**Kick-off: short strut channel for beam hangers**

Electrical and pipe contractors hang conduit and small pipe from roof beams in plant rooms. They saw pieces from long strut channel on site, which is slow and leaves raw ends. They want strut channel in ready-to-use short pieces. We expect to sell 1,000,000 a year.

**Must fit**
- Existing frames and fittings: channel 38.1 mm wide and 38.1 mm from back to front.
- Three fittings, each 38.1 mm wide, in a row with at least 5 mm between them and at the ends. Two clamp the piece to the beam; the middle one carries the load.
- The contractors' channel nuts: parallelograms 20 mm wide and 30.5 to 32 mm long, shaped to turn within their own length. They go in lengthwise anywhere along the front, with at least 1 mm to spare, and turn to grip. Their two toothed grooves are 24.8 mm between centres and must engage 6.5 to 8 mm behind the front face.
- The beam: a flat at least 25 mm wide along the back.

**Must carry**
- 4,000 N pulling on one nut, straight away from the back. After 1.5 times that, no more than 0.1 mm of permanent set at the grip.
- 4,000 N spread over the back when the piece lies front down as a bearer.

**Use**
- Indoors, with condensation. No red rust after 96 hours of neutral salt spray, ends included.
- No edge that cuts hands or cable.
- At most 420 g each, so that one person can lift a carton of 50.

**Cost and making**
- Factory cost aim: 0.80 US dollars a piece.
- Our trade is light sections from metal strip. We can pay for one new set of tooling, but not for a new machine, and there is no labour for hand finishing.

**Design reasoning**

**What the nut and the beam ask for**

The piece is a track for a nut and the fixed jaw of a clamp. A fitting lies across the front, the nut sits behind, and the bolt squeezes the channel between them. The hard case is the hanging load, because it all passes through whatever the nut grips. I rate one fixing at 4,400 N, a tenth above the brief, so each side of the slot takes 2,200 N.

The nut's grooves need two upright edges, 24.8 mm between centres, facing the back. Plain flanges turned inward would give the nut a flat face and leave its grooves nothing to engage. So each side wall must turn in at the front and come back towards the web as a lip.

**Getting the lip to the groove**

From the outside of a wall to the middle of its groove is (38.1 - 24.8) / 2 = 6.65 mm. That distance must hold the wall, the gap inside the turn and half the lip: one and a half thicknesses plus two inside radii.

A closed hem, with the lip flat against the wall, is the simplest turn. In 2.64 mm strip it puts the lip centres 30.2 mm apart, well outside the grooves. Two square corners with a flat between them would give the fitting a broader seat. At an inside radius of half the thickness, though, the two corners use 2.64 mm of a 2.67 mm gap, so no flat remains. The turn becomes a half-round hook, 7.95 mm wide overall, with an inside radius of 1.335 mm. The two crowns lie in one plane, 30.15 mm apart, and a 38.1 mm fitting covers both.

**How thick the strip can be**

The nut and the mass limit the thickness from above. At 3 mm the inside width falls to 32.1 mm, which leaves a 32 mm nut 0.1 mm to turn in. The hook's inside radius drops to about a third of the thickness, and a 150 mm piece weighs about 425 g.

The hook limits it from below. The nut pulls at the middle of the lip, 5.31 mm from the middle of the wall. Let the load spread at 45 degrees from the 20 mm nut along the lip and round the hook, and about 44 mm of channel shares it. At a yield of 228 MPa, 2.64 mm strip resists 228 x 2.64² / 4 = 397 N mm per mm of length. At 6,000 N, 3,000 x 5.31 / 397 = 40 mm must work. That leaves only about a tenth, on an assumed spread and before any thin strip, so the sum doesn't show that the hook holds; the pull-out test has to. With 1.9 mm strip the lever grows to 5.7 mm and the resistance falls to 206 N mm per mm. Even 4,000 N then needs 55 mm, and only about 45 mm is there.

I choose 12 gauge, 2.64 mm. The lip centres come to 24.84 mm and the slot to 22.2 mm. The walls stand 32.82 mm apart inside. A 32 mm nut turns between them, and a 30.5 mm nut pushed against one wall still covers the far lip by 0.35 mm.

**Which steel will take the hook**

Cost decides the family. Stainless strip would need no coating, but at roughly three times the price per kilogram it would use up most of the 0.80 dollars before forming. Extruded aluminium would need a press that we don't have.

Among carbon steels, S235 is the obvious structural choice. Our bending rule for it is an inside radius of 0.8 thicknesses, 2.1 mm here. That would bring the lip centres in to 21.7 mm and the slot to 19.1 mm, too narrow for a 20 mm nut. DC01 takes the tight hook, at half a thickness. Its weakness is that ordinary DC01 can be as soft as 140 MPa. The coil is therefore ordered with a certified yield of at least 228 MPa, the minimum of grade 33 structural strip, and the load ratings hold only for such coil.

**The back and the length**

Slots in the back would let fitters bolt through it, but here clamps hold the piece. Take the web as a strip resting on the walls, 35.46 mm between their middles. Under 4,400 N spread along 150 mm, its stress is (4,400 x 35.46 / 8) / (150 x 2.64² / 6) = 112 MPa. I allow 0.6 x 228 = 137 MPa. Three slots 28 mm long would leave 66 mm of web to carry the load, and even 4,000 N would then give 231 MPa. The back stays solid.

The corners at the web have a 1.5 mm inside radius and 4.14 mm outside. That leaves a flat 29.8 mm wide to sit on the beam.

Three fittings with the smallest gaps need 134.3 mm. At 2.54 kg/m, a 170 mm piece would weigh about 430 g. I take 150 mm, which gives gaps of 8.9 mm and 380 g. As a beam it is lightly loaded. Even if it spanned its full length, the moment would be 4,400 x 150 / 4 = 165 N m, and on a section modulus of 2,670 mm³ that is 62 MPa.

**Rolling 150 km a year**

A million pieces is 150 km of section. On a press brake, even 3 m lengths would mean 50,000 pieces to handle for every bend, and we have no labour for that. Roll forming makes the section continuously: at 20 m/min the year's run takes about 125 hours, and one set of rolls with its cutting die is the tooling that the brief allows. In return it wants one thickness, one symmetric section and no feature that changes along the length. I plan 18 passes, 11 of them on the hooks, which are formed before the walls rise and close off the space for the rolls.

The strip is 119.4 mm wide, worked out with the neutral line at 0.38 of the thickness in every bend. In so tight a hook its place is uncertain. If it lay at the middle, the hooks would use more strip, and each lip would come out 1 mm short. That is why I set the lip edges at 7.5 mm behind the front face, high in the 6.5 to 8 mm window.

Pre-galvanised strip would save a step, but every cut would leave two bare ends. So the zinc goes on last, 12.7 micrometres with a gold passivate. The 2.67 mm gap behind each lip is open along its length and at both ends, so the hooks can drain.

The order is: slit the coil, roll, straighten, cut with a flying die, tumble off the burrs, plate and passivate, gauge, pack. There is nothing to assemble. Nuts, springs, bolts and fittings are the contractor's own.

**Check against the brief**

- 38.1 mm width and depth: met, held to ±0.3 mm.
- Nut entry: met. The slot at its narrowest is 21.9 mm, 1.9 mm over the nut.
- Nut turning: met, with 0.4 mm to spare for a 32 mm nut when the channel is at its narrowest, 37.8 mm, and the strip at its thickest, 2.7 mm.
- Groove centres: 24.84 mm as designed. The tolerances of slot and strip can move each lip by about 0.2 mm, so the fit in the grooves is to be tested with the contractors' nuts.
- Grip depth: 7.5 mm as designed; to be tested on a trial strip before coil is slit in bulk, since the place of the neutral line is assumed.
- Three fittings: met, with 8.9 mm gaps.
- Flat on the back: met, 29.8 mm.
- 4,000 N on one nut, and the set after 1.5 times that: to be tested. I estimate a peak of 310 MPa at the inner skin of the hook at 4,400 N, so the skin passes the flat strip's yield from about 3,200 N. I expect a set under 0.01 mm, but only a pull-out test will prove it.
- 4,000 N on the back: met, 112 MPa at 4,400 N against 137 MPa.
- Salt spray: to be tested.
- Safe edges: tumbled; to be tested on the first batch.
- Mass: met, 380 g.
- One set of tooling, no new machine, no hand finishing: met.
- Cost: not costed. Carbon steel strip, roll forming and a single piece serve it.

Some trade-offs remain. The second moment is 57,400 mm⁴. A 2.7 mm wall would raise it to about 58,300, but would take the hook radius below half a thickness. The longer nuts of 41.3 mm strut don't turn in this channel. Nothing stops a loose nut from sliding out of an open end.

design.py (build123d, millimetres) builds the pieces and their assembly, and ends with product, the parts list, where each made piece names the folder of its shop programs. Its other words: bodies: what moves as one, the first standing still; order: each copy with the way it comes from, and how far; carries: the load of its use; yearly: how many are made in a year; spec: the ratings, loads, sizes and flows of such a product.

FILE: design.py
"""Solid-back steel strut channel, 1-1/2 x 1-1/2 in, zinc plated and gold passivated, lying slot down."""
from build123d import *


LENGTH = 150
WIDTH = 38.1  # takes the 1-1/2 in wide fittings of the system
HEIGHT = 38.1
WALL = 2.64  # 12 gauge
SLOT = 22.2  # 7/8 in strut mouth, for the channel nuts of the 1-1/2 in system
LIP_HEIGHT = 7.5  # from the slot face to the edges that the nut bites
CORNER_RADIUS = 1.5  # inside, between web and wall

HOOK_WIDTH = (WIDTH - SLOT) / 2
HOOK_Z = HOOK_WIDTH / 2  # centre of the half-round hook above the slot face
HOOK_RADIUS = HOOK_Z - WALL  # inside
LIP_PITCH = SLOT + WALL  # between the middles of the two lip edges

STEEL = "steel DC01"
MIN_YIELD = 228  # MPa, as grade 33; the coil is ordered and certified to it
WORKING_LOAD = 4400  # N at one fixing, on the web or hung from one channel nut


def make_channel():
    standing = (Align.CENTER, Align.MIN)
    with BuildPart() as channel:
        with BuildSketch(Plane.YZ.shift_origin((0, 0, HOOK_Z))) as section:
            # Hooks
            with GridLocations(WIDTH - HOOK_WIDTH, 0, 2, 1):
                Circle(HOOK_RADIUS + WALL)
                Circle(HOOK_RADIUS, mode=Mode.SUBTRACT)
            # Walls and web
            Rectangle(WIDTH, HEIGHT - HOOK_Z, align=standing)
            Rectangle(WIDTH - 2 * WALL, HEIGHT - WALL - HOOK_Z, align=standing, mode=Mode.SUBTRACT)
            fillet(section.vertices().group_by(Axis.Y)[-2], CORNER_RADIUS)
            fillet(section.vertices().group_by(Axis.Y)[-1], CORNER_RADIUS + WALL)
            # Return lips
            with GridLocations(LIP_PITCH, 0, 2, 1):
                Rectangle(WALL, LIP_HEIGHT - HOOK_Z, align=standing)
        extrude(amount=LENGTH / 2, both=True)
    return channel.part


if __name__ == "__main__":
    assembly = Compound(children=[
        Location((0, 0, 0)) * make_channel(),  # Channel-1
    ])

product = {
    "name": "Steel strut channel",
    "yearly": 1000000,
    "pieces": {"Channel": {"folder": "channel", "material": STEEL, "finish": "#c8a25e zinc"}},
    "bodies": {"channel": ["Channel-1"]},
    "order": [{"put": ["Channel-1"]}],
    "carries": [{"on": ["Channel-1"], "newtons": WORKING_LOAD}],
    "spec": {
        "size": [LENGTH, WIDTH, HEIGHT],
        "grams": 380,
        "loads": [{"on": "Channel-1", "newtons": WORKING_LOAD / 2, "way": [0, 0, -1], "at": [0, side * LIP_PITCH / 2, LIP_HEIGHT]}
                  for side in (-1, 1)],
        # Strut of the 1-1/2 in series: it takes that series' parallelogram nuts, to 32 x 20, not the longer ones of 1-5/8 in strut.
        "mates": [["Channel-1", "strut", [0, 0, 0], [0, 0, -1]]],
    },
}
